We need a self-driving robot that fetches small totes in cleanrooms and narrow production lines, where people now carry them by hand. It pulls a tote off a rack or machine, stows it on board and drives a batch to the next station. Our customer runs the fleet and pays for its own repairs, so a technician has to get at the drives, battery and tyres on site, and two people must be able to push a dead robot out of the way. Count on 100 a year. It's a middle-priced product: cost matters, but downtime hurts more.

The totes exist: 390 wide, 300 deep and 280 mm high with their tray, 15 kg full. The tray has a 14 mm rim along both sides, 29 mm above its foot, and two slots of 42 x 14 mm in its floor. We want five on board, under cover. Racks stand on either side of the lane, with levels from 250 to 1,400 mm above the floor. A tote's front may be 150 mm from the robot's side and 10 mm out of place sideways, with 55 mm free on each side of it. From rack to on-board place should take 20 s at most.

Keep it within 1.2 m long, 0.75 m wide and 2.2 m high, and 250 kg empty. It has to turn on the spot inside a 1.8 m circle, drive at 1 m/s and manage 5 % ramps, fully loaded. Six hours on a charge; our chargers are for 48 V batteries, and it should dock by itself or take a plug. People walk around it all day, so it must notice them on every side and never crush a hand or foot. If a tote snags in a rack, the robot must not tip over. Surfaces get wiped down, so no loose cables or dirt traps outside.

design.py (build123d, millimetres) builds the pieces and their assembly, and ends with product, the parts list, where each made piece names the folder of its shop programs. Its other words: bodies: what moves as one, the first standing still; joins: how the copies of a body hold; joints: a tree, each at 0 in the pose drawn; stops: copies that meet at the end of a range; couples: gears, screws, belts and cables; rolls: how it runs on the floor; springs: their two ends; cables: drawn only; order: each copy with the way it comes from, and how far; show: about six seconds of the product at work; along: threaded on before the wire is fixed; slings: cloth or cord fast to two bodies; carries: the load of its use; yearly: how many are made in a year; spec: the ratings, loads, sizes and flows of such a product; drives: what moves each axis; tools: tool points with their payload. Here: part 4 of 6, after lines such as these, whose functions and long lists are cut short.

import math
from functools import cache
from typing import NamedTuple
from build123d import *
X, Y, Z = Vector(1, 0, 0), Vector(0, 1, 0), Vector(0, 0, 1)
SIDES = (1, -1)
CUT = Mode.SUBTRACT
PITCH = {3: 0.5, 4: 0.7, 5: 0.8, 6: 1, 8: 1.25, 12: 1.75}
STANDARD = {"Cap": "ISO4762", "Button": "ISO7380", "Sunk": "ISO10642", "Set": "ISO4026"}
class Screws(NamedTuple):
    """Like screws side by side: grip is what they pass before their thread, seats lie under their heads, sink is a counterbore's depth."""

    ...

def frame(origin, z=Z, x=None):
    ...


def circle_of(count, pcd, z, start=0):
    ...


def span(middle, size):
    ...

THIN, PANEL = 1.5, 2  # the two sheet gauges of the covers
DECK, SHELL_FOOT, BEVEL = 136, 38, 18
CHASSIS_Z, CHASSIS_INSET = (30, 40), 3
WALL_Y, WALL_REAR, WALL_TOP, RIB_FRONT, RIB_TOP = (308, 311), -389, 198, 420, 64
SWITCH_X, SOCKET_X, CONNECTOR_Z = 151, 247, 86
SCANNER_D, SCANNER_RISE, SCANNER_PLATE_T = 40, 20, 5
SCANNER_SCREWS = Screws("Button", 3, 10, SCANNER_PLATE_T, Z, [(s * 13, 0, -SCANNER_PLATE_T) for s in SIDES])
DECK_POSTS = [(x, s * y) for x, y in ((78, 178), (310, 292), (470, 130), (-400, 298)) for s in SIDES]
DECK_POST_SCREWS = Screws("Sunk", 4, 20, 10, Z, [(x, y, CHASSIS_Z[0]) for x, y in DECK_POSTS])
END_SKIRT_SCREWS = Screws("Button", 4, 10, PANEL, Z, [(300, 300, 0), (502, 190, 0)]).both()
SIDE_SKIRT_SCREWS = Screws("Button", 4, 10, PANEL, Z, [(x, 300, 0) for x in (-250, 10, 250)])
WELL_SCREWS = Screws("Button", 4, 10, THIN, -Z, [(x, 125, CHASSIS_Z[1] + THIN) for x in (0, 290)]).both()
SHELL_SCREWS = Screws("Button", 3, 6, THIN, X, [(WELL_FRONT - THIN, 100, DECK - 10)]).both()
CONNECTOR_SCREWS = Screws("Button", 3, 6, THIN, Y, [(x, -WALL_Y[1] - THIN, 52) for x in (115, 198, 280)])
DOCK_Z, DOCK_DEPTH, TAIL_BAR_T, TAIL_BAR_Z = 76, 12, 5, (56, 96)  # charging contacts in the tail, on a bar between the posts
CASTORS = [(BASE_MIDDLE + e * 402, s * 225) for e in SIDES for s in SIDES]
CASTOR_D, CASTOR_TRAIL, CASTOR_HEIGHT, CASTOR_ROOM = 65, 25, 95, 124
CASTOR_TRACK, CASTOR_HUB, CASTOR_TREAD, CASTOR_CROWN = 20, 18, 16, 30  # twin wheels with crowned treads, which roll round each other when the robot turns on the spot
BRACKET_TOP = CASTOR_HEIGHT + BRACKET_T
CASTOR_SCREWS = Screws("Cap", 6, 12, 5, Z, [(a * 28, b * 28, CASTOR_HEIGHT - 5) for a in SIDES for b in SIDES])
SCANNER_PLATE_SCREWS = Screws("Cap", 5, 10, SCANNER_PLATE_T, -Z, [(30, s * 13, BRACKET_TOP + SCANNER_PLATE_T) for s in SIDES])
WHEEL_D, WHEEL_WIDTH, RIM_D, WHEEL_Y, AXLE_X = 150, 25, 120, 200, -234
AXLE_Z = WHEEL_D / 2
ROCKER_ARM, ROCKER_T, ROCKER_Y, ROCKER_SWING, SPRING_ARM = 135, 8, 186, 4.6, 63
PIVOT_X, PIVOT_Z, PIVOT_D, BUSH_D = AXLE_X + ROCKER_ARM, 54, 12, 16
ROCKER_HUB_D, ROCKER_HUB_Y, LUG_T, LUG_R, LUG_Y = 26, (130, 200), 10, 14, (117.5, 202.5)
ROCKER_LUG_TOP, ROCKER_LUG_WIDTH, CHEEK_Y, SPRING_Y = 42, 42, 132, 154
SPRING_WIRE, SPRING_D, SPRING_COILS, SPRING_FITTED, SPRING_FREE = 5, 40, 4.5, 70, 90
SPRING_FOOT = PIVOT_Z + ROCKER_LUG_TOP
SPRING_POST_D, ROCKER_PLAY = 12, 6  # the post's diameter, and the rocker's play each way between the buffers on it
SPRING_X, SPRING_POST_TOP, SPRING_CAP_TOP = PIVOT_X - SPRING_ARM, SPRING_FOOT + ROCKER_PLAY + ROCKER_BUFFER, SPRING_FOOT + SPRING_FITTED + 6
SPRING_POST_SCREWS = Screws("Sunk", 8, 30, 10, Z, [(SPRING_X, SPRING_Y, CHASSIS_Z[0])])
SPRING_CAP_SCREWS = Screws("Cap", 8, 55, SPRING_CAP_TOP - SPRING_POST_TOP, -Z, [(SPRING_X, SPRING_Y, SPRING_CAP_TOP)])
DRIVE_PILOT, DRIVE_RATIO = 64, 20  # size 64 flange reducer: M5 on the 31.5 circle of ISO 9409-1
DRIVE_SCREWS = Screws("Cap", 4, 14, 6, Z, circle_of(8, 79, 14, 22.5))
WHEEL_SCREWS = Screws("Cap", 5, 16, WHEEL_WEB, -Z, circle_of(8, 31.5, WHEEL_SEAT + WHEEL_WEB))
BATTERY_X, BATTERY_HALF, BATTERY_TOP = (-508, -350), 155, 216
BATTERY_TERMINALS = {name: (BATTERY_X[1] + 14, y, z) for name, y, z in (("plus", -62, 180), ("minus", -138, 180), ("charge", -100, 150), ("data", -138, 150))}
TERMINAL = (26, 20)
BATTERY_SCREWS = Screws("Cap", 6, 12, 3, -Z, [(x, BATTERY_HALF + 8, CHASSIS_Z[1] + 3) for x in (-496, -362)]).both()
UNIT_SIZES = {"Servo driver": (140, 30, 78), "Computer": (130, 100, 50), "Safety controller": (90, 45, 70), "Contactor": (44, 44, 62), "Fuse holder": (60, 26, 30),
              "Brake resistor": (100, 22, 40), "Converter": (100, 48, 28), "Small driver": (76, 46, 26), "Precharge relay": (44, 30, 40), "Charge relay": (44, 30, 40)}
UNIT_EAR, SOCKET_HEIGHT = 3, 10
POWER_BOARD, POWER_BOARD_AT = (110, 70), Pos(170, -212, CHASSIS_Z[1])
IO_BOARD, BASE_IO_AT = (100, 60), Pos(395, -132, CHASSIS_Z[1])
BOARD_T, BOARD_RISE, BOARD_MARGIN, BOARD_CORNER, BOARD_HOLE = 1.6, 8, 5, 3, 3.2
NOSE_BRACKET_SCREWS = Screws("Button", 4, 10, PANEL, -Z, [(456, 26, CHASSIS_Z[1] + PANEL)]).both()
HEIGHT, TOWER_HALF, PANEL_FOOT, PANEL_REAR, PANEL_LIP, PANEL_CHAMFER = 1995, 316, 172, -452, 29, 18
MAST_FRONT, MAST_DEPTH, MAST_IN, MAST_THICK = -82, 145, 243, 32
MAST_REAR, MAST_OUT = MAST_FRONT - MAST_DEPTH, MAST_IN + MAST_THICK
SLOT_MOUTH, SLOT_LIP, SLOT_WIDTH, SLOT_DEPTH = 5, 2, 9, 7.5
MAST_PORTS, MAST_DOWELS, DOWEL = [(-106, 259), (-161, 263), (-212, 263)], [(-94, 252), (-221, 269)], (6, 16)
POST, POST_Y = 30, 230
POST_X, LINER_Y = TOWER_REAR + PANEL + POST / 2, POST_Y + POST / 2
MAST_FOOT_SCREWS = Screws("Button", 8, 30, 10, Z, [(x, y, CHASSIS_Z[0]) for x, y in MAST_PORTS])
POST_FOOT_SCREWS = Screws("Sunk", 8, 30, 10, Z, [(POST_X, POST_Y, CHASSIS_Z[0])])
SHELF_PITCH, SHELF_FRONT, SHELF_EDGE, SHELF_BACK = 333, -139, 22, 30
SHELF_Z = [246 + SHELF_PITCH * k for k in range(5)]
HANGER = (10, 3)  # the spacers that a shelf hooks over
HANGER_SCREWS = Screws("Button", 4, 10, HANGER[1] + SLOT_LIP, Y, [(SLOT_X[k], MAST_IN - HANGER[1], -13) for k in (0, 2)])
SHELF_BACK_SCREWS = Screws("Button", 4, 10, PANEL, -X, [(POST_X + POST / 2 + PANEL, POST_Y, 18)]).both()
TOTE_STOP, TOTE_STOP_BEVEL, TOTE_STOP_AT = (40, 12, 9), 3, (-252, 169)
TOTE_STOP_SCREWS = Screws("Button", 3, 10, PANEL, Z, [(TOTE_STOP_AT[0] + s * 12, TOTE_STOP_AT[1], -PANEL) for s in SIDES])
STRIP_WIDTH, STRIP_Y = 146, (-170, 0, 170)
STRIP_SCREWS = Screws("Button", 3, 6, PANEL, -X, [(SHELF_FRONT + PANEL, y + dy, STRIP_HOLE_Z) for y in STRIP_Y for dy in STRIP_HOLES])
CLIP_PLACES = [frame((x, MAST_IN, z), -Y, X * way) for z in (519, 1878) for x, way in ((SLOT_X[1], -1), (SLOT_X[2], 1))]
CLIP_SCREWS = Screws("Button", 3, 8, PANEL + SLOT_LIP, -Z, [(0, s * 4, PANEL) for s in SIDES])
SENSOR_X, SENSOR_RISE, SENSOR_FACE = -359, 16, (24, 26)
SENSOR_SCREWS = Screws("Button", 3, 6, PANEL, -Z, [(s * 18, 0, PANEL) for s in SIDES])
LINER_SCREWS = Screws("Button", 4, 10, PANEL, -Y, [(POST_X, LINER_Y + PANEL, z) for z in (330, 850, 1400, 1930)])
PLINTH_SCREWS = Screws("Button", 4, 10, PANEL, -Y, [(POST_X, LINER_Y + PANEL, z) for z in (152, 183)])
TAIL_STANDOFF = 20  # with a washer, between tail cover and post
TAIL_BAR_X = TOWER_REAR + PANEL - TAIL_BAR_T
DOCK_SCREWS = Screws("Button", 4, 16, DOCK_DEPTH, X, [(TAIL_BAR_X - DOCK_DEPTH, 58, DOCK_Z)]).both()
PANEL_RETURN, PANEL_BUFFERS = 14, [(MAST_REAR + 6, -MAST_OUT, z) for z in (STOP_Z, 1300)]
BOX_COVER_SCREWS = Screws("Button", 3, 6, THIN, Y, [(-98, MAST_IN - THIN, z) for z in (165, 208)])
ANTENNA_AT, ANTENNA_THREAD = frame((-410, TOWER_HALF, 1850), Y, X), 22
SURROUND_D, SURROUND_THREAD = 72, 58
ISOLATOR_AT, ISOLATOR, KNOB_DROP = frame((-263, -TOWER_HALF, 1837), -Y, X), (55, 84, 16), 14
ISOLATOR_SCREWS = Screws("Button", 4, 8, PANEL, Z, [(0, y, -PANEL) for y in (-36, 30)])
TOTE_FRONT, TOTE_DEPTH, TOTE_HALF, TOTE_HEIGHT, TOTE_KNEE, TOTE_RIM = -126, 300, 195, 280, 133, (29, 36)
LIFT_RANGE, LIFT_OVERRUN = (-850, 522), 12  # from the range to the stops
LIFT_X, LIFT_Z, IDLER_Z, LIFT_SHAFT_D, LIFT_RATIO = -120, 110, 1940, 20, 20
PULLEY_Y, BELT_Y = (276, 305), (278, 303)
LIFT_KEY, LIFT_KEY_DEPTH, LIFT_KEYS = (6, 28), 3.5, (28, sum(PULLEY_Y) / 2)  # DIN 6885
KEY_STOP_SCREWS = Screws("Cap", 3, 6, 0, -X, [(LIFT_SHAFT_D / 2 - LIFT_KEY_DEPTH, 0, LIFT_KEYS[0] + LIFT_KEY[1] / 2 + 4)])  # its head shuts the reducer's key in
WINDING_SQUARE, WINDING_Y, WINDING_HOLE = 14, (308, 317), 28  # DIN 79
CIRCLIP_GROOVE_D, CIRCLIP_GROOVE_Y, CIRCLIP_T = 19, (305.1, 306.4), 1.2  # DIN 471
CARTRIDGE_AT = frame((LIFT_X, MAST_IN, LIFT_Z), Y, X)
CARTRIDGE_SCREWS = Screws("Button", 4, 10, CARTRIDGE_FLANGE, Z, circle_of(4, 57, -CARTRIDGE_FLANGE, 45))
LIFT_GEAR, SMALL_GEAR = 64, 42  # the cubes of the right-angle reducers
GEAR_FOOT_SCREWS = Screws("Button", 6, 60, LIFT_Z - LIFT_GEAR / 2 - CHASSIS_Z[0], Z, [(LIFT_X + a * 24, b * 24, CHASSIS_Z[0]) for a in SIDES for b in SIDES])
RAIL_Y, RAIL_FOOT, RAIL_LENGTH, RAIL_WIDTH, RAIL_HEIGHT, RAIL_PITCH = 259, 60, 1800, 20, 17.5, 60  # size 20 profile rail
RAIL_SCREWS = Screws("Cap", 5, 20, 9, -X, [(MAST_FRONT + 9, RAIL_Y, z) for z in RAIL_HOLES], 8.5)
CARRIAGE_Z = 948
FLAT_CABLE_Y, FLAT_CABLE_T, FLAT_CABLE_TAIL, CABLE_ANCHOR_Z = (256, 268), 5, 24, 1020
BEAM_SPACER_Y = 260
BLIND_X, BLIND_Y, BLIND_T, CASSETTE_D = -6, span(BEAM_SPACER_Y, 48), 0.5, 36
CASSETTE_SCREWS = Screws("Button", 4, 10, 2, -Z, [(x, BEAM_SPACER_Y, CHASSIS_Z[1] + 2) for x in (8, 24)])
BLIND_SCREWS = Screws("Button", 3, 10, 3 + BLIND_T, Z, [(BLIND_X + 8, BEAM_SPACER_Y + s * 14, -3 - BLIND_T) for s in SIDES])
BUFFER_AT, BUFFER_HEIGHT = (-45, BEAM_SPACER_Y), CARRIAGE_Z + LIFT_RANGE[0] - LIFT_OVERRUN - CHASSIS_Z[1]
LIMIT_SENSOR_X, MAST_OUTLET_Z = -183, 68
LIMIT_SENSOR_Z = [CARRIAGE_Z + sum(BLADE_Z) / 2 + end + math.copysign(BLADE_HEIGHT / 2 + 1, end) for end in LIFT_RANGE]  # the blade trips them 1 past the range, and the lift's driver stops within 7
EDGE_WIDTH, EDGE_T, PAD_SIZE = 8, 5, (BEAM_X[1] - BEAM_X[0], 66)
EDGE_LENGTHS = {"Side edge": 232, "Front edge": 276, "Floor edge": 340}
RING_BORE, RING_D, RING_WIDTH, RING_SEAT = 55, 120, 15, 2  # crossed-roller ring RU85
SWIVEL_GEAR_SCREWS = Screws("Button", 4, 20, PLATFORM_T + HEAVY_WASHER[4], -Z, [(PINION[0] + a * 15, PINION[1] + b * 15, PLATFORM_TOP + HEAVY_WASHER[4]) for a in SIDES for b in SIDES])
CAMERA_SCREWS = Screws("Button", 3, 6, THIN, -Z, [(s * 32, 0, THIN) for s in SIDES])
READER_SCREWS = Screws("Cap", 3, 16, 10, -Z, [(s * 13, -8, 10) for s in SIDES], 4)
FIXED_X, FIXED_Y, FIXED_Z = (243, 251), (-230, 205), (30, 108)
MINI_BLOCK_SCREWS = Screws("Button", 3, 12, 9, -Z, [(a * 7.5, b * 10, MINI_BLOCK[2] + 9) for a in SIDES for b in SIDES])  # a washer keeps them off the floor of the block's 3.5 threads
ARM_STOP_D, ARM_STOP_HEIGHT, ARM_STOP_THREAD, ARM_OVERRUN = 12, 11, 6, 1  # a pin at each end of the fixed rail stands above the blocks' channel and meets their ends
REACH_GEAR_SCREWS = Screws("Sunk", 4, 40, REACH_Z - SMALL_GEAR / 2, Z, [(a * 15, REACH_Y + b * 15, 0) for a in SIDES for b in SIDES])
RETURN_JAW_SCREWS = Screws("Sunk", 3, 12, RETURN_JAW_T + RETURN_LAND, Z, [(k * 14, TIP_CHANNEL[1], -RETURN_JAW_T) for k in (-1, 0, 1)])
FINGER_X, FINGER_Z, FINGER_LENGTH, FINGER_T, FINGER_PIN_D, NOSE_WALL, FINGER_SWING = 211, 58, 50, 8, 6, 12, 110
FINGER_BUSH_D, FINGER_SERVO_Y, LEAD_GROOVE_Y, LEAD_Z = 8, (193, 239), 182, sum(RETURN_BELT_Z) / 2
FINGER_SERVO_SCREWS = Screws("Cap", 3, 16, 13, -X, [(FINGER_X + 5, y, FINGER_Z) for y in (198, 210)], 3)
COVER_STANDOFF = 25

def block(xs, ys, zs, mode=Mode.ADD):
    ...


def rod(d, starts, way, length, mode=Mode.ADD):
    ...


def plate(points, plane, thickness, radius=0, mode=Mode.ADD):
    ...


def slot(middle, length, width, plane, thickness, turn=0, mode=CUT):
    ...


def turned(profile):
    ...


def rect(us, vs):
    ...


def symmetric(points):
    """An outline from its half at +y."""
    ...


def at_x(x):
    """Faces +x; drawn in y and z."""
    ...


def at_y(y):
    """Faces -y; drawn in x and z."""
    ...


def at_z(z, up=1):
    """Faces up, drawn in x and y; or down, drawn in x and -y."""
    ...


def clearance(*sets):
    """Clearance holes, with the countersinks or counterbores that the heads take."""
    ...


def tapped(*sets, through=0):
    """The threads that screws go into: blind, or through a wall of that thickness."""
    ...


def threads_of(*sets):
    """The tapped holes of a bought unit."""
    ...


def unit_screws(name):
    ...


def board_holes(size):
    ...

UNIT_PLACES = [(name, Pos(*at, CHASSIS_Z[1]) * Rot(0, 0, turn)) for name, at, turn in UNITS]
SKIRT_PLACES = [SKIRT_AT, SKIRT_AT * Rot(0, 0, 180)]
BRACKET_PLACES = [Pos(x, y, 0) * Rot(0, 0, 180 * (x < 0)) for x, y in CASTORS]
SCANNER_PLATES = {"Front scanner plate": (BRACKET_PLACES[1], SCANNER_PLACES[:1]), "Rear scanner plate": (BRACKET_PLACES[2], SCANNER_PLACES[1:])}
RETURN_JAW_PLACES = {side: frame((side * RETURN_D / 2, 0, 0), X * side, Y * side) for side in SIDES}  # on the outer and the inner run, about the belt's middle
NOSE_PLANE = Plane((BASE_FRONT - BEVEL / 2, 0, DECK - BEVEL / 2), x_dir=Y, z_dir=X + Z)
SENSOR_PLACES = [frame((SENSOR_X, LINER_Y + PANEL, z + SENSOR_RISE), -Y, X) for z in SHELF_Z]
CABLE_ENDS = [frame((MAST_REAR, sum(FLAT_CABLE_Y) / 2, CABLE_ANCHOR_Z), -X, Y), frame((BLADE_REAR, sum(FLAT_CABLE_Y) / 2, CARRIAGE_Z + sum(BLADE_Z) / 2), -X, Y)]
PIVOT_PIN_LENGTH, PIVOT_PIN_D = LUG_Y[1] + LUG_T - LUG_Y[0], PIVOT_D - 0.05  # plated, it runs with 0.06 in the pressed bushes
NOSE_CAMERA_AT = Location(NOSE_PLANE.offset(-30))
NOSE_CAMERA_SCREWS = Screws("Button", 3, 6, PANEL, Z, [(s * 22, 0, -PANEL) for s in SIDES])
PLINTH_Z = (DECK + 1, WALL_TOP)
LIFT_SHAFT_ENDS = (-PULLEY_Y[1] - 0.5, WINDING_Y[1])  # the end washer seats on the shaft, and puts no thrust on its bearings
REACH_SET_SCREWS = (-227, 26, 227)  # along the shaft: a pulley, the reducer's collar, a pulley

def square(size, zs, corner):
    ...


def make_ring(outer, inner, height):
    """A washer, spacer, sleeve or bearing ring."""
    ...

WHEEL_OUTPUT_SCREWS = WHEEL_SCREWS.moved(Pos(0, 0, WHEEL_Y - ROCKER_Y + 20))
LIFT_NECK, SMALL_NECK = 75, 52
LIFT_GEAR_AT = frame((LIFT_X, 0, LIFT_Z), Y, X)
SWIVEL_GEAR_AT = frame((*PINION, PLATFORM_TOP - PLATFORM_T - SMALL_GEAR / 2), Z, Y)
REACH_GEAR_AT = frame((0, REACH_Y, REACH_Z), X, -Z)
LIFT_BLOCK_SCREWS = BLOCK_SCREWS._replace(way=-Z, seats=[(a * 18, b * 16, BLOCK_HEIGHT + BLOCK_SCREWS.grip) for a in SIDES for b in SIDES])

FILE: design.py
def make_castor_fork():
    r, crown, inside, leg = CASTOR_D / 2, CASTOR_HEIGHT - 5.05, (CASTOR_TRACK + CASTOR_HUB) / 2 + 0.1, 3
    collar = CASTOR_TRACK - CASTOR_HUB - 0.2
    with BuildPart() as p:
        rod(54, [(0, 0, crown)], -Z, 11)
        rod(20.1, [(0, 0, crown)], -Z, 8, CUT)
        rod(30.1, [(0, 0, CASTOR_HEIGHT - 9.95)], -Z, 3.1, CUT)
        for y in (-inside, inside + leg):
            plate([(-15, crown - 10), (15, crown - 10), (-CASTOR_TRAIL + 12, r - 9), (-CASTOR_TRAIL - 12, r - 9)], at_y(y), leg)
        rod(10, [(-CASTOR_TRAIL, -inside - leg, r)], Y, 2 * (inside + leg))
        rod(16, [(-CASTOR_TRAIL, -collar / 2, r)], Y, collar)
    return p.part


def make_castor_wheel():
    hub, tread = CASTOR_HUB / 2, CASTOR_TREAD / 2
    shoulder = CASTOR_D / 2 - CASTOR_CROWN + math.sqrt(CASTOR_CROWN**2 - tread**2)
    with BuildPart() as p:
        with BuildSketch(Plane.XZ):
            with BuildLine():
                Polyline((shoulder, tread), (12, tread), (12, hub), (5.05, hub), (5.05, -hub), (12, -hub), (12, -tread), (shoulder, -tread))
                ThreePointArc((shoulder, -tread), (CASTOR_D / 2, 0), (shoulder, tread))
            make_face()
        revolve(axis=Axis.Z)
    return p.part


TYRE_BAND_D = RIM_D + 6


def make_tyre_band():
    return make_ring(TYRE_BAND_D, RIM_D, WHEEL_WIDTH)


def make_tyre():
    r, band = WHEEL_D / 2, TYRE_BAND_D / 2
    with BuildPart() as p:
        turned([(band, 0), (r - 3, 0), (r, 3), (r, WHEEL_WIDTH - 3), (r - 3, WHEEL_WIDTH), (band, WHEEL_WIDTH)])
    return p.part


def make_battery():
    with BuildPart() as p:
        plate(rect(BATTERY_X, (-BATTERY_HALF, BATTERY_HALF)), at_z(CHASSIS_Z[1]), BATTERY_TOP - CHASSIS_Z[1], 5)
        for x in {x for x, _, _ in map(tuple, BATTERY_SCREWS.seats)}:
            block(span(x, 20), span(0, 2 * BATTERY_HALF + 30), (CHASSIS_Z[1], CHASSIS_Z[1] + BATTERY_SCREWS.grip))
        for x, y, z in BATTERY_TERMINALS.values():
            block((BATTERY_X[1], x), span(y, TERMINAL[0]), span(z, TERMINAL[1]))
        clearance(BATTERY_SCREWS)
    return p.part


def make_unit(name):
    """A closed electrical unit with an ear at each end and a row of sockets on top."""
    length, width, height = UNIT_SIZES[name]
    with BuildPart() as p:
        plate(rect(span(0, length), span(0, width)), Plane.XY, height - SOCKET_HEIGHT, 2)
        block(span(0, length + 24), span(0, min(width - 4, 20)), (0, UNIT_EAR))
        for k in (-1, 0, 1):
            block(span(k * length * 0.3, length / 5), span(0, 12), (height - SOCKET_HEIGHT, height))
        clearance(unit_screws(name))
    return p.part


def make_scanner():
    """Stands on z = 0, and looks out just above the deck."""
    r, deck = SCANNER_D / 2, DECK - BRACKET_TOP - SCANNER_PLATE_T
    with BuildPart() as p:
        turned([(0, 0), (r, 0), (r, deck + 5), (r - 2, deck + 6), (r - 3, deck + SCANNER_RISE - 2), (r - 5, deck + SCANNER_RISE), (0, deck + SCANNER_RISE)])
        tapped(SCANNER_SCREWS)
    return p.part


def make_antenna():
    with BuildPart() as p:
        turned([(0, -12), (ANTENNA_THREAD / 2, -12), (ANTENNA_THREAD / 2, 0), (27, 0), (27, 5), (24, 8), (0, 8)])
    return p.part


def make_camera(size, screws, lens):
    """Lies under z = 0 with its lens up through the wall, or stands on z = 0 if it has none."""
    length, width, depth = size
    with BuildPart() as p:
        plate(rect(span(0, length), span(0, width)), Plane.XY, -depth if lens else depth, 4)
        if lens:
            slot([(0, 0)], 48, 18, Plane.XY, lens, mode=Mode.ADD)
        tapped(screws)
    return p.part


def make_code_reader():
    with BuildPart() as p:
        plate(rect(span(0, 40), span(0, 46)), Plane.XY, 14, 2)
        clearance(READER_SCREWS)
    return p.part


def make_dock_contacts():
    """Two poles with the pilot between them, all behind the tail cover's face."""
    face = TAIL_BAR_X - DOCK_DEPTH
    with BuildPart() as p:
        block((face, TAIL_BAR_X), span(0, 130), span(DOCK_Z, 32))
        for y, width in ((-31, 32), (0, 8), (31, 32)):
            block((face - 2, face), span(y, width), span(DOCK_Z, 24))
        clearance(DOCK_SCREWS)
    return p.part


def make_panel_fitting(face, thread_d, behind, flap=0):
    """A square bezel on z = 0 with a threaded barrel behind it."""
    with BuildPart() as p:
        square(face, (0, 6), 2)
        rod(thread_d, [(0, 0, 0)], -Z, behind)
        if flap:
            block((0, face / 2 + flap), span(0, 22), (1, 6))
        else:
            rod(16, [(0, 0, 6)], Z, 1)
    return p.part


def make_beacon():
    with BuildPart() as p:
        turned([(0, -26), (11, -26), (11, 0), (15, 0), (15, 10), (12, 14), (0, 15)])
    return p.part


def make_shelf_sensor():
    with BuildPart() as p:
        block(span(0, 44), span(0, SENSOR_FACE[1]), (-14, 0))
        block(span(0, SENSOR_FACE[0]), span(0, SENSOR_FACE[1]), (0, PANEL))
        block(span(0, 13), (-SENSOR_FACE[1] / 2, 5), (1, PANEL), CUT)
        tapped(SENSOR_SCREWS)
    return p.part


def make_sensor_lens():
    with BuildPart() as p:
        block(span(0, 13), (-SENSOR_FACE[1] / 2, 5), (1, PANEL))
    return p.part


SURROUND_DEPTH = 26


def make_stop_surround():
    r, barrel = SURROUND_D / 2, SURROUND_THREAD / 2
    with BuildPart() as p:
        turned([(11.15, -SURROUND_DEPTH), (24, -SURROUND_DEPTH), (27, 1), (28, 2), (r - 1, 2), (r, 1), (r, 0), (barrel, 0), (barrel, -SURROUND_DEPTH - 3), (11.15, -SURROUND_DEPTH - 3)])
    return p.part


def make_stop_switch():
    """22 mm barrel with two opening contacts."""
    with BuildPart() as p:
        turned([(0, -34), (10, -34), (10, -14), (11, -14), (11, 0), (14, 0), (14, 3), (5.05, 3), (5.05, -8), (0, -8)])
    return p.part


def make_stop_button():
    with BuildPart() as p:
        turned([(0, -3), (5, -3), (5, 8), (14.5, 8), (14.5, 16), (12, 19), (0, 20)])
    return p.part


def make_isolator():
    width, height, depth = ISOLATOR
    with BuildPart() as p:
        with BuildSketch():
            RectangleRounded(width, height, 3)
        extrude(amount=depth)
        chamfer(p.edges().group_by(Axis.Z)[-1], 2)
        plate(rect(span(0, 40), span(-KNOB_DROP, 42)), at_z(depth), -2, 6, CUT)
        rod(29, [(0, 8 - KNOB_DROP, 0)], -Z, 42)
        rod(8.1, [(0, -KNOB_DROP, depth)], -Z, 14, CUT)
        tapped(ISOLATOR_SCREWS)
    return p.part


def make_isolator_knob():
    top = ISOLATOR[2]
    with BuildPart() as p:
        turned([(0, top - 13.9), (4, top - 13.9), (4, top - 1.95), (18, top - 1.95), (16, top + 17), (14.5, top + 18.5), (0, top + 18.5)])
    return p.part


def make_finger_servo():
    """About its shaft, which points along z."""
    with BuildPart() as p:
        square(16, (FINGER_SERVO_Y[0] - FINGER_SERVO_Y[1], 0), 1.5)
        rod(4.1, [(0, 0, 0)], -Z, 10, CUT)
        clearance(FINGER_SERVO_SCREWS.within(frame((FINGER_X, FINGER_SERVO_Y[1], FINGER_Z), Y, X)))
    return p.part


def make_finger_servo_shaft():
    with BuildPart() as p:
        rod(4, [(0, 0, -9.9)], Z, 17.9)
        block((1.5, 2), (-2, 2), (1, 8), CUT)
    return p.part


def make_cassette():
    """The sprung roll of the strip that screens the lift's slot under the carriage; about the strip's middle."""
    r = CASSETTE_D / 2
    with BuildPart() as p:
        block((BLIND_X - CASSETTE_D + 8, BLIND_X + 6), span(0, 52), (0, CASSETTE_D + 2))
        block((BLIND_X, 32), span(0, 30), (0, 2))
        block((BLIND_X, BLIND_X + BLIND_T), span(0, BLIND_Y[1] - BLIND_Y[0]), (r, 2 * r + 2), CUT)
        clearance(CASSETTE_SCREWS.within(Pos(0, sum(BLIND_Y) / 2, CHASSIS_Z[1])))
    return p.part


def make_blind():
    top, ys = CARRIAGE_Z - CHASSIS_Z[1], span(0, BLIND_Y[1] - BLIND_Y[0])
    with BuildPart() as p:
        block((BLIND_X, BLIND_X + BLIND_T), ys, (CASSETTE_D / 2, top))
        block((BLIND_X, BLIND_X + 14), ys, (top - BLIND_T, top))
        clearance(BLIND_SCREWS.within(Pos(0, sum(BLIND_Y) / 2, -top)))
    return p.part


def make_flat_cable():
    """Hangs in a loop behind the left mast, long enough for the lift's top."""
    fixed, moving = (at.position for at in CABLE_ENDS)
    r, middle = (fixed.X - moving.X + FLAT_CABLE_T) / 2, (fixed.X + moving.X - FLAT_CABLE_T) / 2
    bottom = fixed.Z - 25 - LIFT_RANGE[1] / 2
    with BuildPart() as p:
        with BuildSketch(at_y(FLAT_CABLE_Y[1])):
            with Locations((middle, bottom)):
                Circle(r)
                Circle(r - FLAT_CABLE_T, mode=CUT)
                Rectangle(2 * r, r, align=(Align.CENTER, Align.MIN), mode=CUT)
            for end in (fixed, moving):
                Polygon(*rect((end.X - FLAT_CABLE_T, end.X), (bottom, end.Z + FLAT_CABLE_TAIL)), align=None)
        extrude(amount=FLAT_CABLE_Y[1] - FLAT_CABLE_Y[0], dir=-Y)
    return p.part


def make_tote():
    """A lidded box with sloping cheeks, which stands in its tray."""
    with BuildPart() as p:
        for wall, mode in ((0, Mode.ADD), (2, CUT)):
            half = [(112 - wall / 2, 3 + wall), (TOTE_HALF - wall, TOTE_KNEE + wall / 2), (TOTE_HALF - wall, TOTE_HEIGHT - wall)]
            plate([*half, *((-y, z) for y, z in reversed(half))], at_x(-8 - wall), 16 + 2 * wall - TOTE_DEPTH, mode=mode)
        block((-TOTE_DEPTH + 8, -TOTE_DEPTH + 10), span(0, 90), (220, 245), CUT)
    return p.part


def make_tote_tray():
    half = TOTE_HALF - 14
    with BuildPart() as p:
        block((-TOTE_DEPTH, 0), (-half, half), (0, TOTE_RIM[1]))
        block((-TOTE_DEPTH, 0), (-TOTE_HALF, TOTE_HALF), TOTE_RIM)
        block((3 - TOTE_DEPTH, -3), (3 - half, half - 3), (3, TOTE_RIM[1]), CUT)
        for x, y in symmetric([TOTE_STOP_AT]):
            block(span(x - TOTE_FRONT, TOTE_STOP[0] + 2), span(y, TOTE_STOP[1] + 2), (0, 3), CUT)
        slot([(s * y, 16) for s in SIDES for y in (92, 156)], 20, 10, at_x(0), -3, 90)
    return p.part


def make_bearing_ring(size, part):
    """The balls run in the groove between the two."""
    bore, middle, outside, width = BEARINGS[size]
    (z0, z1), r = span(width / 2, width / 3), middle / 2
    race = [(r, 0), (r, z0), (r - 0.6, width / 2), (r, z1), (r, width)]
    with BuildPart() as p:
        turned([(bore / 2, 0), *race, (bore / 2, width)] if part == "inner" else [(outside / 2, 0), *((x + 0.05, z) for x, z in race), (outside / 2, width)])
    return p.part


# ================================================================ pieces

WHITE, BLACK, BRIGHT, ANODISED, ZINC = "#e4e4e6 paint", "black paint", "aluminium", "black anodised", "zinc steel"
SHEET_STEEL, FRAME_STEEL, SHEET_ALLOY, PLATE_ALLOY, PROFILE_ALLOY = "steel DC01", "mild steel S235", "aluminium 5052-H32", "aluminium 6061-T6", "aluminium 6063-T6"
MADE = [
    (FRAME_STEEL, WHITE, ["Chassis plate", "Chassis wall", "Slotted wall", "Castor bracket", "Pivot lug"]),
    (FRAME_STEEL, BLACK, ["Rocker hub", "Cable blade", "Tail bar"]),
    ("structural steel S355", BLACK, ["Left rocker", "Right rocker", "Rocker cheek"]),
    ("steel C45", ZINC, ["Pivot pin", "Spring post", "Spring cap", "Idler axle", "Swivel stop"]),
    ("steel C45", "steel", ["Lift shaft", "Reach shaft"]),
    ("spring steel", "blackened steel", ["Rocker spring"]),
    ("stainless steel 304", "stainless steel", ["Finger"]),
    ("alloy steel 42CrMo4", "blackened steel", ["Finger pin"]),  # bar that comes quenched and tempered
    (SHEET_STEEL, WHITE, ["Base shell", "Tail cover", "Well tray", "Connector plate", "Box cover", "Header", "Platform cover", "Zeroing angle", "Hood", "Side box", "Right tray", "Left tray"]),
    (SHEET_ALLOY, WHITE, ["End skirt", "Side skirt", "Left panel", "Right panel", "Rear panel", "Tower roof", "Left liner", "Right liner", "Plinth corner", "Shelf", "Shelf strip", "Hood back", "Hood roof", "Right arm cover", "Left arm cover"]),
    (SHEET_ALLOY, BRIGHT, ["Nose bracket", "Slot clip", "Cable clamp", "Blind clamp", "Front scanner plate", "Rear scanner plate"]),
    (SHEET_ALLOY, ANODISED, ["Tip cover", "Right belt guard", "Left belt guard"]),
    (PROFILE_ALLOY, BRIGHT, ["Left mast", "Right mast", "Left post", "Right post", "Right hood post", "Left hood post"]),
    (PLATE_ALLOY, BRIGHT, ["Wheel hub", "Deck post", "Top plate", "Bearing cartridge", "Lift gear foot", "Lift idler", "Rail stop", "Belt jaw", "Belt backing", "Platform rib", "Swivel hub", "Reach gear foot"]),
    (PLATE_ALLOY, ANODISED, ["Left guide plate", "Right guide plate", "Beam spacer", "Cross beam", "Platform plate", "Picker floor", "Right arm bar", "Left arm bar", "Right fixed stage", "Left fixed stage",
                             "Right tip stage", "Left tip stage", "Drive clamp", "Drive backing", "Tip clamp", "Anchor clamp", "Return jaw"]),
    ("structural steel S355", "blackened steel", ["Middle stage", "Ledge", "Idler slide"]),
    (PLATE_ALLOY, WHITE, ["Beam foot"]),
    ("acetal (POM)", "white plastic", ["Wear strip", "Bore cap", "Lead cover", "Tote stop"]),
    ("acetal (POM)", "black plastic", ["Pusher", "Nose cone"]),
    ("acrylic", "#26262a plastic", ["Nose window"]),
    ("PA12", "black plastic", ["Swivel guard"]),
    ("FR4", "green", ["Power board", "IO board"]),
]
PIECES = {name: {"folder": name.lower().replace(" ", "_"), "material": material, "finish": finish} for material, finish, names in MADE for name in names}


def buy(name, sold_as, material="steel", finish="steel", grams=None, **more):
    PIECES[name] = {"bought": sold_as, "material": material, "finish": finish, **({"grams": grams} if grams else {}), **more}


def male(d, z0, z1, pitch=None):
    return [{"male": True, "d": d, "pitch": pitch or PITCH[d], "from": [0, 0, z0], "to": [0, 0, z1]}]


def female(d, start, end, pitch=None):
    return [{"male": False, "d": d, "pitch": pitch or PITCH[d], "from": start, "to": end}]


def buy_gearmotor(name, sold_as, grams, reducer_threads=(), output_threads=()):
    """Grams: stator, rotor, brake, encoder, reducer, output."""
    parts = ("motor", "rotor", "brake", "encoder", "reducer", "output")
    finishes = (BLACK, "steel", "dark grey paint", "black plastic", BRIGHT, "steel")
    for part, finish, mass, threads in zip(parts, finishes, grams, ((), (), (), (), reducer_threads, output_threads)):
        if mass:
            buy(f"{name} {part}", sold_as, "steel", finish, mass, **({"threads": threads} if threads else {}))


buy_gearmotor("Wheel", "servo gearmotor 48 V 400 W 3000 rpm with brake, encoder and planetary reducer 20:1", (900, 450, 450, 100, 650, 290), (), threads_of(WHEEL_OUTPUT_SCREWS))
buy_gearmotor("Lift", "servo gearmotor 48 V 400 W 3000 rpm with 2.2 N m brake, absolute encoder and right-angle planetary reducer 20:1", (900, 480, 450, 100, 1400, 380),
              threads_of(GEAR_FOOT_SCREWS.within(LIFT_GEAR_AT)), female(4, [0, -17, LIFT_GEAR / 2 + 5], [0, -12.8, LIFT_GEAR / 2 + 5]))
buy_gearmotor("Swivel", "servo gearmotor 48 V 100 W 3000 rpm with brake, absolute encoder and right-angle planetary reducer 30:1", (320, 150, 170, 40, 400, 150), threads_of(SWIVEL_GEAR_SCREWS.within(SWIVEL_GEAR_AT)))
buy_gearmotor("Reach", "servo gearmotor 48 V 100 W 3000 rpm with absolute encoder and right-angle planetary reducer 10:1", (320, 140, 0, 40, 400, 110),
              threads_of(REACH_GEAR_SCREWS.within(REACH_GEAR_AT)), female(4, [-10, 0, REACH_SET_SCREWS[1]], [-5, 0, REACH_SET_SCREWS[1]]))
for part, material, finish in (("plate", "steel", ZINC), ("fork", "steel", ZINC), ("wheel", "PA6", "dark grey plastic")):
    buy(f"Castor {part}", "twin-wheel swivel castor 65 mm with ball bearings and crowned polyurethane treads, 120 kg", material, finish)
buy("Tyre", "polyurethane tyre 150 x 25 on a steel band, bore 120, antistatic", "TPU", "dark grey plastic")
buy("Tyre band", PIECES["Tyre"]["bought"])
buy("Rocker bush", "flanged plain bush 12 x 16 x 15, bore 12 H8 when pressed in", "bronze", "bronze")
buy("Rocker buffer", "urethane buffer sleeve 22 x 11.7 x 42", "rubber", "black rubber")
buy("Battery", "LiFePO4 battery 48 V 30 Ah with protection board, thermistor, charge port and a CAN port that reports its charge", "steel", "dark grey paint", 14500)
for name, sold_as, grams in (("Servo driver", "servo driver 48 V 15 A, 40 A peak, CAN, safe torque off, brake output with release input", 420), ("Small driver", "servo driver 48 V 4 A, 10 A peak, CAN, safe torque off, brake output", 140),
                             ("Computer", "fanless navigation computer 24 V 30 W with inertial sensor, wireless client and antenna socket", 900), ("Safety controller", "two-channel safety controller 24 V 4 W", 260),
                             ("Contactor", "DC contactor 48 V 100 A, coil 24 V, with mirror contact", 300), ("Fuse holder", "fuse holder with 60 A fuse, 80 V", 80), ("Brake resistor", "braking resistor 10 ohm 100 W with chopper", 180),
                             ("Converter", "DC converter 48 V to 24 V 8 A, input fused, outputs fused at 5 A and 3 A", 260), ("Precharge relay", "precharge relay 48 V with 22 ohm 25 W resistor, coil 24 V", 90),
                             ("Charge relay", "two-pole normally open relay 60 V 30 A with 20 A fuse, auxiliary contact, pilot coil 24 V", 120)):
    buy(name, sold_as, "aluminium", "dark grey paint", grams)
buy("Scanner", "laser scanner 24 V 3 W", "PC", "black plastic", 110, threads=threads_of(SCANNER_SCREWS))
buy("Antenna", "low-profile wireless antenna 2.4 and 5 GHz, M22 stud, with coaxial lead", "ABS", "white plastic", threads=male(ANTENNA_THREAD, 0, -12, 1))
buy("Nose camera", "depth camera 5 V 2 W", "aluminium", BLACK, 70, threads=threads_of(NOSE_CAMERA_SCREWS))
buy("Picker camera", "smart camera with ring light 24 V 3 W, which finds the tote itself and reports its place over CAN", "aluminium", BLACK, 110, threads=threads_of(CAMERA_SCREWS))
buy("Code reader", "rack code reader 24 V 2 W", "aluminium", BLACK, 50)
buy("Dock contacts", "charging contact plate 60 V 25 A, two poles and a pilot", "PA6-GF30", "black plastic", 160)
buy("Start switch", "push switch 22 mm, square bezel, 24 V", "PA6", "black plastic", threads=male(22, 0, -26, 1))
buy("Charge socket", "charging socket 60 V 20 A with flap, pilot and a switch that the plug opens", "PA6", "black plastic", threads=male(24, 0, -30, 1))
buy("Release button", "hold-to-run push button 22 mm, square bezel, 24 V 2 A", "PA6", "black plastic", threads=male(22, 0, -26, 1))
buy("Beacon", "flashing lamp with sounder 22 mm, 24 V 1 W", "PC", "#e89a1c plastic", threads=male(22, 0, -26, 1))
for name, length in EDGE_LENGTHS.items():
    buy(name, f"self-adhesive safety edge {EDGE_WIDTH} x {EDGE_T} x {length}, 25 N, looped through", "TPE", "black plastic" if name == "Floor edge" else "white plastic")
buy("Safety pad", f"self-adhesive safety pad {PAD_SIZE[0]} x {PAD_SIZE[1]} x {EDGE_T}, 25 N, looped through", "TPE", "white plastic")
buy("Stop surround", "recessed yellow surround for a 22 mm stop button", "PA6", "#d9cf1e plastic", threads=male(SURROUND_THREAD, 0, -SURROUND_DEPTH, 2))
for name, finish in (("Stop switch", "#d9cf1e plastic"), ("Stop button", "#d8301a plastic")):
    buy(name, "emergency stop button 22 mm, two opening contacts, 24 V", "PA6", finish, **({"threads": male(22, 0, -14, 1)} if name == "Stop switch" else {}))
for d, pitch in ((22, 1), (24, 1), (SURROUND_THREAD, 2)):
    buy(f"Ring nut M{d}", f"ring nut M{d} x {pitch}", "PA6", "black plastic", threads=female(d, [0, 0, 0], [0, 0, 5], pitch))
buy("Isolator", "rotary main switch 48 V 63 A with auxiliary contact", "PA6", "#2b2b2d plastic", threads=threads_of(ISOLATOR_SCREWS))
buy("Isolator knob", "rotary main switch 48 V 63 A with auxiliary contact", "PA6", "black plastic")
buy("Shelf sensor", "photoelectric tote sensor 24 V, CAN looped through", "ABS", "black plastic", threads=threads_of(SENSOR_SCREWS))
buy("Sensor lens", "photoelectric tote sensor 24 V, CAN looped through", "acrylic", "white plastic")
buy("Limit sensor", "inductive sensor M12 x 1, 4 mm range, 24 V, short", "brass", "chrome", threads=male(12, -4, 26, 1))
buy("Home sensor", "inductive sensor M12 x 1, 4 mm range, 24 V, long", "brass", "chrome", threads=male(12, -12, 38, 1))
buy("Lift rail", "profile rail guide size 20 x 1800 with two sealed blocks, black chromed", "steel", "blackened steel")
buy("Lift block", PIECES["Lift rail"]["bought"], "steel", "blackened steel", threads=threads_of(LIFT_BLOCK_SCREWS))
buy("Arm rail", "miniature rail guide size 12 x 360 with two blocks, black chromed", "steel", "blackened steel")
buy("Arm block", PIECES["Arm rail"]["bought"], "steel", "blackened steel", threads=threads_of(MINI_BLOCK_SCREWS))
buy("Lift buffer", "stop bolt M6 with urethane head 16 x 46", "steel", BLACK, 40, threads=male(6, 0, -9))
buy("Arm stop", "stop pin M6 with urethane sleeve 12 x 11 and hexagon socket", "steel", BLACK, 7, threads=male(ARM_STOP_THREAD, 0, FIXED_X[0] - FIXED_X[1]))
buy("Lift pulley", "timing pulley AT5, 40 teeth, for 25 mm, bore 20 with keyway", "aluminium", BRIGHT)
buy("Swivel pulley", "timing pulley HTD 5M, 80 teeth, for 15 mm, bore 50 with eight holes", "aluminium", BRIGHT)
buy("Swivel pinion", "timing pulley HTD 5M, 16 teeth, for 15 mm, bore 10", "steel", threads=female(4, [10, 0, -4.8], [5, 0, -4.8]))
buy("Reach pulley", "timing pulley AT5, 20 teeth, for 10 mm, bore 10", "aluminium", BLACK, threads=female(4, [10, 0, -4.8], [5, 0, -4.8]))
for name, sold_as in (("Reach idler", "toothed idler AT5, 20 teeth, with ball bearing, for a 10 mm belt"), ("Return idler", "toothed idler AT3, 15 teeth, with ball bearing, for a 6 mm belt")):
    buy(name, sold_as, "aluminium", BLACK)
    buy(f"{name} race", sold_as)
for name, sold_as in (("Lift belt", "timing belt 25 AT5 with steel cord, open length of 3860"), ("Swivel belt", "timing belt 565-5M-15"), ("Reach belt", "timing belt 10 AT5/860, high-strength polyurethane with steel cord"),
                      ("Return belt", "timing belt 6 AT3, high-strength polyurethane with steel cord, open length of 837")):
    buy(name, sold_as, "rubber", "black rubber")
buy("Ring outer", "crossed roller bearing RU85, 55 x 120 x 15, sealed")
buy("Ring inner", PIECES["Ring outer"]["bought"], threads=[t for p in circle_of(8, 65, RING_WIDTH) for t in female(5, p, (*p[:2], 0))])
BEARINGS = {"6004": (20, 27, 42, 12), "6001": (12, 17.1, 28, 8), "6800": (10, 12.9, 19, 5)}  # bore, inner ring, outside, width
for size in BEARINGS:
    for part in ("inner", "outer"):
        PIECES[f"Bearing {size} {part}"] = {"bought": f"BEARING {size}"}
buy("Key", "parallel key DIN 6885 A 6 x 6 x 28")
buy("Circlip", "circlip DIN 471, 20 x 1.2", "spring steel", "blackened steel", flexible=True)
buy("End washer", "shaft end washer 6.6 x 28 x 2")
buy("Idler spacer", "spacer sleeve 12 x 17 x 10")
buy("Panel spacer", "spacer 4.3 x 10 x 3", "aluminium", BRIGHT)
buy("Finger bush", "flanged plain bush 6 x 8 x 12", "bronze", "bronze")
buy("Finger servo", "geared micro servo 12 V 0.6 N m with two position sensors", "aluminium", BLACK, 35)
buy("Finger servo shaft", PIECES["Finger servo"]["bought"])
buy("Slot nut M4", "slot nut M4 with spring ball, for a 5 mm slot", finish=ZINC, threads=female(4, [0, 0, 0], [0, 0, -4.5]))
buy("Slot nut M3", "slot nut 2 x M3 with spring ball, for a 5 mm slot", finish=ZINC, threads=[t for s in SIDES for t in female(3, [0, s * 4, 0], [0, s * 4, -4.5])])
for name, length in (("Board standoff", BOARD_RISE), ("Tail standoff", TAIL_STANDOFF), ("Cover standoff", COVER_STANDOFF)):
    buy(name, f"hexagon spacer M3 x {length}, male and female", "brass", "brass", threads=male(3, 0, -6) + female(3, [0, 0, length], [0, 0, length - 7]))
buy("Cassette", "roll-up cover 48 mm wide, 1500 mm out, with spring cassette", "aluminium", BLACK, 150)
buy("Blind", PIECES["Cassette"]["bought"], "fabric", "#333335 fabric")
buy("Flat cable", "flat cleanroom cable in a woven sleeve, 48 V 10 A, 24 V, CAN, two safe-torque-off cores and a pair for safety edges", "fabric", "grey fabric", 160)
buy("Tote", "lidded tote 390 x 284 x 277", "PP", "#e6dccd plastic", prop=True)
buy("Tote tray", "tote tray 390 x 300", "PP", "#2e2e30 plastic", prop=True)
PIECES.update({f"Stud M4x{length}": {"bought": f"STUD M4x{length}", "finish": WHITE} for length in (12, 18)})
PIECES.update({name: {"bought": sold_as} for name, sold_as in (("Nut M4", "ISO10511 M4"), ("Nut M12", "ISO4035 M12"), ("Sensor nut", "ISO4035 M12x1"), ("Clinch nut", "CLINCH M3"),
                                                               ("Dowel", "ISO2338 6x16"), ("Washer M3", "ISO7089 M3"))})
buy("Heavy washer M12", "heavy washer DIN 7349, 13 x 30 x 6", finish=ZINC)
buy("Heavy washer M6", "heavy washer DIN 7349, 6.4 x 17 x 3", finish=ZINC)
buy("Heavy washer M4", "heavy washer DIN 7349, 4.3 x 12 x 1.6", finish=ZINC)
buy("Heavy washer M3", "heavy washer DIN 7349, 3.2 x 9 x 1", finish="blackened steel")
buy("Panel buffer", "spacer bolt M4 x 39 with rubber cap", finish=ZINC, threads=male(4, 0, -8))
buy("Hood grommet", "grommet for a 16 mm hole in 1.5 mm sheet", "rubber", "black rubber")
buy("Shell plug", f"blanking plug for a {WINDING_HOLE} mm hole in 1.5 mm sheet", "rubber", "grey rubber")
buy("Mast grommet", "grommet for a 10 mm hole in a 4 mm wall", "rubber", "black rubber")
for name, width in (("Wide cable clip", 24), ("Narrow cable clip", 12)):
    buy(name, f"self-adhesive cable clip, {width} x 7 inside", "PA6", "black plastic")

# ================================================================ assembly, step by step

PLACES, BODIES, JOINS, JOINTS, COUPLES, DRIVES, STEPS = {}, {"base": []}, [], [], [], [], [[]]
HERE = Location()


def copy_of(piece, at=HERE, body="base"):
    PLACES.setdefault(piece, []).append(at)
    name = f"{piece}-{len(PLACES[piece])}"
    BODIES.setdefault(body, []).append(name)
    return name


def step(names, way=Z, travel=60, **how):
    STEPS[-1].append({"put": list(names), **(how or {"from": way, "travel": travel})})


def put(piece, at=HERE, body="base", way=Z, travel=60, **how):
    step([name := copy_of(piece, at, body)], way, travel, **how)
    return name


def z_of(at):
    return Plane(at).z_dir


def drive_in(screws, at=HERE, body="base", beyond=()):
    """Beyond: the further moves that take a screw out of a corner."""
    s = screws.moved(at)
    piece = f"{s.head} screw M{s.d}x{s.length}"
    PIECES[piece] = {"bought": f"{STANDARD[s.head]} {piece.split()[-1]}"}
    names, travel = [copy_of(piece, frame(p, -s.way), body) for p in s.seats], s.length + s.sink + 2
    step(names, -s.way, travel, **({"path": [-s.way * travel, *beyond]} if beyond else {}))


class Aside:
    """What is put inside this block is built on the bench, and then goes in as one."""

    def __init__(self, name, way=Z, travel=60, **how):
        self.name, self.way, self.travel, self.how = name, way, travel, how

    def __enter__(self):
        STEPS.append([])

    def __exit__(self, *_):
        steps = STEPS.pop()
        STEPS[-1].append({"group": self.name, "steps": steps})
        step([f"@{self.name}"], self.way, self.travel, **self.how)


def sided(at, s, across=Y):
    """The place of the same piece on the other side, for s = -1."""
    if s > 0:
        return at
    flip, plane = lambda v: v - across * (2 * v.dot(across)), Plane(at)
    return frame(flip(plane.origin), flip(plane.z_dir), flip(plane.x_dir))


def on_side(screws, s, across=Y):
    return screws if s > 0 else screws.mirrored(across)


def hinge(name, on, at, **more):
    JOINTS.append({"name": name, "type": "hinge", "on": on, "moves": name, "at": at.position, "axis": z_of(at), **more})


def slide(name, on, moves, at, axis, limits):
    JOINTS.append({"name": name, "type": "slide", "on": on, "moves": moves, "at": at, "axis": axis, "range": limits})


def put_bearing(size, at, inner_body, outer_body, way):
    rings = [copy_of(f"Bearing {size} {part}", at, body) for part, body in (("inner", inner_body), ("outer", outer_body))]
    step(rings, way, 25)
    return rings


def motor_on(neck):
    """Where the motor stands on a right-angle reducer."""
    return frame((-neck, 0, 0), X, -Y)


def put_gearmotor(kind, gear_at, motor_at, carrier, output_body, ratio, way, travel):
    """Gives the motor's fixed and moving part, and its output."""
    rotor_body = output_body.removesuffix(" shaft") + " rotor"
    parts = {part: copy_of(f"{kind} {part}", at, body) for part, at, body in (("reducer", gear_at, carrier), ("output", gear_at, output_body), ("motor", motor_at, carrier), ("rotor", motor_at, rotor_body),
                                                                           ("brake", motor_at, carrier), ("encoder", motor_at, carrier)) if f"{kind} {part}" in PIECES}
    step(parts.values(), way, travel)
    hinge(output_body, carrier, gear_at)
    hinge(rotor_body, carrier, motor_at)
    COUPLES.append({"follows": rotor_body, "drive": output_body, "ratio": ratio, "between": [parts["rotor"], parts["output"]], "unit": True})
    return [parts["motor"], parts["rotor"]], parts["output"]


def put_clinch_nuts(sheet, screws, thickness, at=HERE, body="base"):
    s = screws.moved(at)
    names = [copy_of("Clinch nut", frame(p + s.way * (s.grip + thickness), s.way), body) for p in s.seats]
    step(names, s.way, 6)
    JOINS.extend([name, sheet, "press"] for name in names)


def put_washers(piece, thickness, screws, at=HERE, body="base"):
    """Under the heads of these screws, whose grip counts them in."""
    s = screws.moved(at)
    step([copy_of(piece, frame(p + s.way * thickness, -s.way), body) for p in s.seats], -s.way, 8)


def put_studs(sheet, length, places, body="base"):
    names = [copy_of(f"Stud M4x{length}", at, body) for at in places]
    step(names, -z_of(places[0]), length + 2)
    JOINS.extend([name, sheet, "press"] for name in names)


def put_board(piece, size, at, body="base"):
    holes = board_holes(size)
    step([copy_of("Board standoff", at * Pos(x, y, 0), body) for x, y in holes], Z, 20)
    put(piece, at * Pos(0, 0, BOARD_RISE), body, Z, 40)
    drive_in(Screws("Button", 3, 6, BOARD_T, -Z, [(x, y, BOARD_RISE + BOARD_T) for x, y in holes]), at, body)


def set_screw(d, length, at, body):
    """At: where its point bears, looking back along it."""
    drive_in(Screws("Set", d, length, 0, -Z, [(0, 0, length)]), at, body)


def stick(piece, at, on, body="base"):
    """A self-adhesive part, which comes along its own z."""
    JOINS.append([put(piece, at, body, z_of(at), 15), on, "glue"])


def put_stop_button(at):
    cup, out = at * Pos(0, 0, -SURROUND_DEPTH), z_of(at)
    put("Stop surround", at, way=out, travel=40)
    put(f"Ring nut M{SURROUND_THREAD}", at * Pos(0, 0, -PANEL - 5), way=-out, travel=40)
    step([copy_of("Stop switch", cup), copy_of("Stop button", cup)], out, 70)
    put("Ring nut M22", cup * Pos(0, 0, -8), way=-out, travel=40)


def put_fitting(piece, at):
    """In a panel's 22 mm hole."""
    put(piece, at, way=z_of(at), travel=30)
    put("Ring nut M22", at * Pos(0, 0, -PANEL - 5), way=-z_of(at), travel=30)


def put_return_jaw(at, side, body):
    """At: the belt's middle at that clamp."""
    jaw = put("Return jaw", at * RETURN_JAW_PLACES[side], body, path=[z_of(at * RETURN_JAW_PLACES[side]) * -2, Z * 25])
    drive_in(RETURN_JAW_SCREWS, at * RETURN_JAW_PLACES[side], body)
    return jaw


HANDS = ((1, "Left"), (-1, "Right"))
ARMS = ((1, "Right"), (-1, "Left"))
GEARING = 0.9  # efficiency of a reducer
SERVO_400_TORQUE, SERVO_100_TORQUE, SERVO_SPEED = (1.27, 3.8), (0.32, 0.95), 18000  # N m rated and peak; degrees a second


def drive(joint, by, torque, gain, speed, brake, limit=math.inf):
    """Limit: where the driver's current is capped, at what the belts bear or under what lifts a castor."""
    rated, peak = (min(round(t * gain * GEARING, 1), limit) for t in torque)
    DRIVES.append({"joint": joint, "by": by, "rated": rated, "peak": peak, "speed": speed, "brake": brake})


# The chassis is stitch-welded, and tapped afterwards
chassis = put("Chassis plate")
LUG_PLACES = [frame((PIVOT_X, s * y, PIVOT_Z), Y * s, X * -s) for s in SIDES for y in LUG_Y]
welded = [put("Castor bracket", at, travel=80) for at in BRACKET_PLACES]
welded += [put("Pivot lug", at) for at in LUG_PLACES]
welded += [put(wall, Pos(0, y, 0)) for wall, y in (("Slotted wall", WALL_Y[1]), ("Chassis wall", -WALL_Y[0]))]
JOINS += [[name, chassis, "weld"] for name in welded]
JOINS += [[put("Dowel", Pos(x, y, CHASSIS_Z[1] - DOWEL[1] / 2), travel=20), chassis, "press"] for x, y in symmetric(MAST_DOWELS)]

for k, (x, y) in enumerate(CASTORS, 1):
    at, twins = Pos(x, y, 0), {f"castor wheel {n}": frame((x - CASTOR_TRAIL, across, CASTOR_D / 2), Y, X) for n, across in enumerate(span(y, CASTOR_TRACK), 2 * k - 1)}
    step([copy_of("Castor plate", at), copy_of("Castor fork", at, f"castor {k}"), *(copy_of("Castor wheel", axle, wheel) for wheel, axle in twins.items())], -Z, 75)
    drive_in(CASTOR_SCREWS, at)
    hinge(f"castor {k}", "base", at * Pos(0, 0, CASTOR_HEIGHT - 10))
    for wheel, axle in twins.items():
        hinge(wheel, f"castor {k}", axle)

SPRINGS, STOPS, TYRES = [], [], []
for s, hand in HANDS:
    rocker, wheel, out = f"{hand.lower()} rocker", f"{hand.lower()} wheel", Y * s
    on_axle, on_pivot = (lambda y, x=x, z=z: frame((x, s * y, z), out, X) for x, z in ((AXLE_X, AXLE_Z), (PIVOT_X, PIVOT_Z)))
    post_at, gear_at = Pos(SPRING_X, s * SPRING_Y, CHASSIS_Z[1]), on_axle(ROCKER_Y - 20)
    lower = put("Rocker buffer", post_at)
    hinge(rocker, "base", frame(on_pivot(sum(ROCKER_HUB_Y) / 2).position, Y), range=[-ROCKER_SWING, ROCKER_SWING])
    with Aside(f"{wheel} unit", Z, 170):
        hub = put("Rocker hub", on_pivot(ROCKER_HUB_Y[0]), rocker)
        arm = put(f"{hand} rocker", Pos(PIVOT_X, s * ROCKER_Y, PIVOT_Z), rocker, -X, 30)
        cheek = put("Rocker cheek", Pos(PIVOT_X, min(s * CHEEK_Y, s * (CHEEK_Y + ROCKER_T)), PIVOT_Z), rocker, -out, 30)
        bushes = [put("Rocker bush", frame(on_pivot(y).position, out * way), rocker, out * -way, 20) for y, way in zip(ROCKER_HUB_Y, SIDES)]
        motor, _ = put_gearmotor("Wheel", gear_at, frame(gear_at.position, out, Z), rocker, wheel, DRIVE_RATIO, -out, 50)
        drive_in(DRIVE_SCREWS, gear_at, rocker)
        rim = put("Wheel hub", on_axle(WHEEL_Y), wheel, out, 30)
        band, tyre = (copy_of(piece, on_axle(WHEEL_Y), wheel) for piece in ("Tyre band", "Tyre"))
        step([band, tyre], out, 45)
        TYRES.append([wheel, tyre])
        drive_in(WHEEL_SCREWS, on_axle(WHEEL_Y), wheel)
    JOINS += [[hub, arm, "weld"], [cheek, hub, "weld"], [cheek, arm, "weld"], [band, rim, "glue"], *([bush, hub, "press"] for bush in bushes)]
    put("Pivot pin", on_pivot(LUG_Y[0]), way=-out, travel=100)
    foot = Vector(post_at.position.X, post_at.position.Y, SPRING_FOOT)
    post = put("Spring post", post_at, travel=110)
    drive_in(on_side(SPRING_POST_SCREWS, s))
    upper = put("Rocker buffer", Pos(foot + Z * ROCKER_PLAY), travel=50)
    SPRINGS.append({"copy": put("Rocker spring", Pos(foot), travel=60), "from": [rocker, foot], "to": ["base", foot + Z * SPRING_FITTED]})
    put("Spring cap", Pos(foot.X, foot.Y, SPRING_POST_TOP), travel=30)
    drive_in(on_side(SPRING_CAP_SCREWS, s))
    JOINS.append([upper, post, "press"])
    STOPS += [{"joint": rocker, "at": -ROCKER_SWING, "between": [arm, lower]}, {"joint": rocker, "at": ROCKER_SWING, "between": [arm, upper]}]
    drive(wheel, motor, SERVO_400_TORQUE, DRIVE_RATIO, SERVO_SPEED / DRIVE_RATIO, True, limit=20)  # 530 N from both; with the lift up, the front castors hold to 630
for at in LUG_PLACES:
    set_screw(5, 8, at * frame((0, PIVOT_PIN_D / 2, LUG_T / 2), Y), "base")
for piece, (bracket, scanners) in SCANNER_PLATES.items():
    with Aside(piece.lower(), Z, 40):
        put(piece, bracket)
        for at in scanners:
            put("Scanner", at, travel=20)
            drive_in(SCANNER_SCREWS, at)
    drive_in(SCANNER_PLATE_SCREWS, bracket)

step([copy_of("Lift gear foot", Pos(LIFT_X, s * 24, CHASSIS_Z[1])) for s in SIDES])
lift_motor, _ = put_gearmotor("Lift", LIFT_GEAR_AT, LIFT_GEAR_AT * motor_on(LIFT_NECK), "base", "lift shaft", LIFT_RATIO, Z, 120)
step([copy_of("Lift buffer", Pos(BUFFER_AT[0], s * BUFFER_AT[1], CHASSIS_Z[1])) for s in SIDES], Z, 170)

for name, at in UNIT_PLACES:
    put(name, at, travel=130)
    drive_in(unit_screws(name), at)
put_board("Power board", POWER_BOARD, POWER_BOARD_AT)
put_board("IO board", IO_BOARD, BASE_IO_AT)
put("Battery", travel=200)
drive_in(BATTERY_SCREWS)
with Aside("nose camera", Z, 110):
    put("Nose bracket")
    put("Nose camera", NOSE_CAMERA_AT, way=NOSE_PLANE.z_dir, travel=20)
    drive_in(NOSE_CAMERA_SCREWS, NOSE_CAMERA_AT)
drive_in(NOSE_BRACKET_SCREWS)
with Aside("connectors", -Y, 60):
    put("Connector plate")
    for piece, x, d in (("Start switch", SWITCH_X, 22), ("Charge socket", SOCKET_X, 24)):
        put(piece, frame((x, -WALL_Y[1] - THIN, CONNECTOR_Z), -Y, X), way=-Y, travel=40)
        put(f"Ring nut M{d}", frame((x, -WALL_Y[1], CONNECTOR_Z), Y, X), way=Y, travel=40)
drive_in(CONNECTOR_SCREWS)
with Aside("well", Z, 110):
    put_clinch_nuts(put("Well tray"), SHELL_SCREWS, THIN)
drive_in(WELL_SCREWS)

# Masts on their dowels, and the lift's shaft through them; the reducer floats onto the shaft before it is bolted down.
# The left rail is the datum; the right one's screws are tightened last, as the carriage is run along it.
LIFT_SHAFT_AT = frame((LIFT_X, 0, LIFT_Z), Y, Z)
on_rail = lambda s, z: frame((MAST_FRONT, s * RAIL_Y, z), X, Z)
for s, hand in HANDS:
    out = Y * s
    with Aside(f"{hand.lower()} mast", Z, 230):
        put(f"{hand} mast", Pos(MAST_FRONT, s * MAST_IN, CHASSIS_Z[1]))
        put("Lift rail", on_rail(s, RAIL_FOOT), way=X, travel=30)
        drive_in(on_side(RAIL_SCREWS, s))
        cartridge = put("Bearing cartridge", sided(CARTRIDGE_AT, s), way=-out, travel=45)
        drive_in(on_side(CARTRIDGE_SCREWS.moved(CARTRIDGE_AT), s))
        _, outer = put_bearing("6004", sided(CARTRIDGE_AT, s) * Pos(0, 0, MAST_THICK - 13), "lift shaft", "base", out)
        JOINS.append([outer, cartridge, "press"])
    drive_in(on_side(MAST_FOOT_SCREWS, s))
    put(f"{hand} post", Pos(POST_X, s * POST_Y, CHASSIS_Z[1]), travel=200)
    drive_in(on_side(POST_FOOT_SCREWS, s))
LIFT_PULLEYS = [put("Lift pulley", frame((LIFT_X, s * PULLEY_Y[0], LIFT_Z), Y * s, X * s), "lift shaft", path=[Y * (1.5 * s), Z * 130]) for s in SIDES]
put("Lift shaft", LIFT_SHAFT_AT, "lift shaft", Y, 640)
drive_in(GEAR_FOOT_SCREWS)
put("Key", LIFT_SHAFT_AT * Pos(0, 0, LIFT_KEYS[0]), "lift shaft", path=[Y * 30, Z * 30])
drive_in(KEY_STOP_SCREWS, LIFT_SHAFT_AT, "lift shaft")
set_screw(4, 5, Pos(LIFT_X, LIFT_GEAR / 2 + 5, LIFT_Z + LIFT_SHAFT_D / 2 - LIFT_KEY_DEPTH + LIFT_KEY[0]), "lift shaft")
for s in SIDES:
    put("Key", LIFT_SHAFT_AT * Pos(0, 0, s * LIFT_KEYS[1]), "lift shaft", Y * s, 50)
    at = Pos(0, s * BEAM_SPACER_Y, CHASSIS_Z[1])
    step([copy_of("Cassette", at), copy_of("Blind", at)], Z, 170)
drive_in(CASSETTE_SCREWS.both())
end = frame((LIFT_X, LIFT_SHAFT_ENDS[0], LIFT_Z), -Y)
put("End washer", end, "lift shaft", -Y, 20)
drive_in(Screws("Button", 6, 16, 2, -Z, [(0, 0, 2)]), end, "lift shaft")
put("Circlip", LIFT_SHAFT_AT * Pos(0, 0, (sum(CIRCLIP_GROOVE_Y) - CIRCLIP_T) / 2), "lift shaft", Y, 20)

step([copy_of("Deck post", Pos(x, y, CHASSIS_Z[1])) for x, y in DECK_POSTS], Z, 170)
drive_in(DECK_POST_SCREWS)
for at in SKIRT_PLACES:
    for piece, screws in (("End skirt", END_SKIRT_SCREWS), ("Side skirt", SIDE_SKIRT_SCREWS)):
        put(piece, at, way=-Z, travel=25)
        drive_in(screws, at)

# Shelves, from the lowest up
for s, hand in HANDS:
    put("Plinth corner", Pos(0, 0, sum(PLINTH_Z) / 2) * Rot(90 - 90 * s, 0, 0), way=Z, travel=80)
    drive_in(on_side(PLINTH_SCREWS, s))
put("Box cover", way=Z, travel=HEIGHT)
for s in SIDES:
    drive_in(on_side(BOX_COVER_SCREWS, s))
for z in SHELF_Z:
    at = Pos(0, 0, z)
    step([copy_of("Slot nut M4", frame((x, s * (MAST_IN + SLOT_LIP), z + dz), Y * -s, X)) for x, _, dz in HANGER_SCREWS.seats for s in SIDES], Z, HEIGHT - z + 20)
    for s in SIDES:
        put_washers("Panel spacer", HANGER[1], on_side(HANGER_SCREWS, s), at)
        drive_in(on_side(HANGER_SCREWS, s), at)
    with Aside(f"shelf at {z}", path=[Z * 20, X * 420]):
        put_clinch_nuts(put("Shelf", at), STRIP_SCREWS, PANEL, at)
        step([copy_of("Shelf strip", Pos(SHELF_FRONT, y, z)) for y in STRIP_Y], X, 15)
        drive_in(STRIP_SCREWS, at)
        step([copy_of("Tote stop", Pos(x, y, z)) for x, y in symmetric([TOTE_STOP_AT])], Z, 15)
        drive_in(TOTE_STOP_SCREWS.both(), at)
    drive_in(SHELF_BACK_SCREWS, at)
    clips = [place for place in CLIP_PLACES if z < place.position.Z < z + SHELF_PITCH]
    if clips:
        step([copy_of("Slot nut M3", place * Pos(0, 0, -SLOT_LIP)) for place in clips], Z, HEIGHT - z)
for place in CLIP_PLACES:
    put("Slot clip", place, way=-Y, travel=15)
    drive_in(CLIP_SCREWS, place)
for s, hand in HANDS:
    with Aside(f"{hand.lower()} liner", path=[X * -5, Y * (80 * s)]):
        put(f"{hand} liner")
        for at in SENSOR_PLACES * (s > 0):
            step([copy_of("Shelf sensor", at), copy_of("Sensor lens", at)], Y, 15)
            drive_in(SENSOR_SCREWS, at)
    drive_in(on_side(LINER_SCREWS, s))
for piece in ("Limit sensor", "Sensor nut"):
    step([copy_of(piece, frame((LIMIT_SENSOR_X, MAST_OUT, z), Y)) for z in LIMIT_SENSOR_Z], Y, 35)
put("Mast grommet", frame((LIMIT_SENSOR_X, MAST_OUT - 4, MAST_OUTLET_Z), Y), way=Y, travel=10)
step([copy_of("Panel buffer", frame(at, -Y)) for at in PANEL_BUFFERS], -Y, 15)
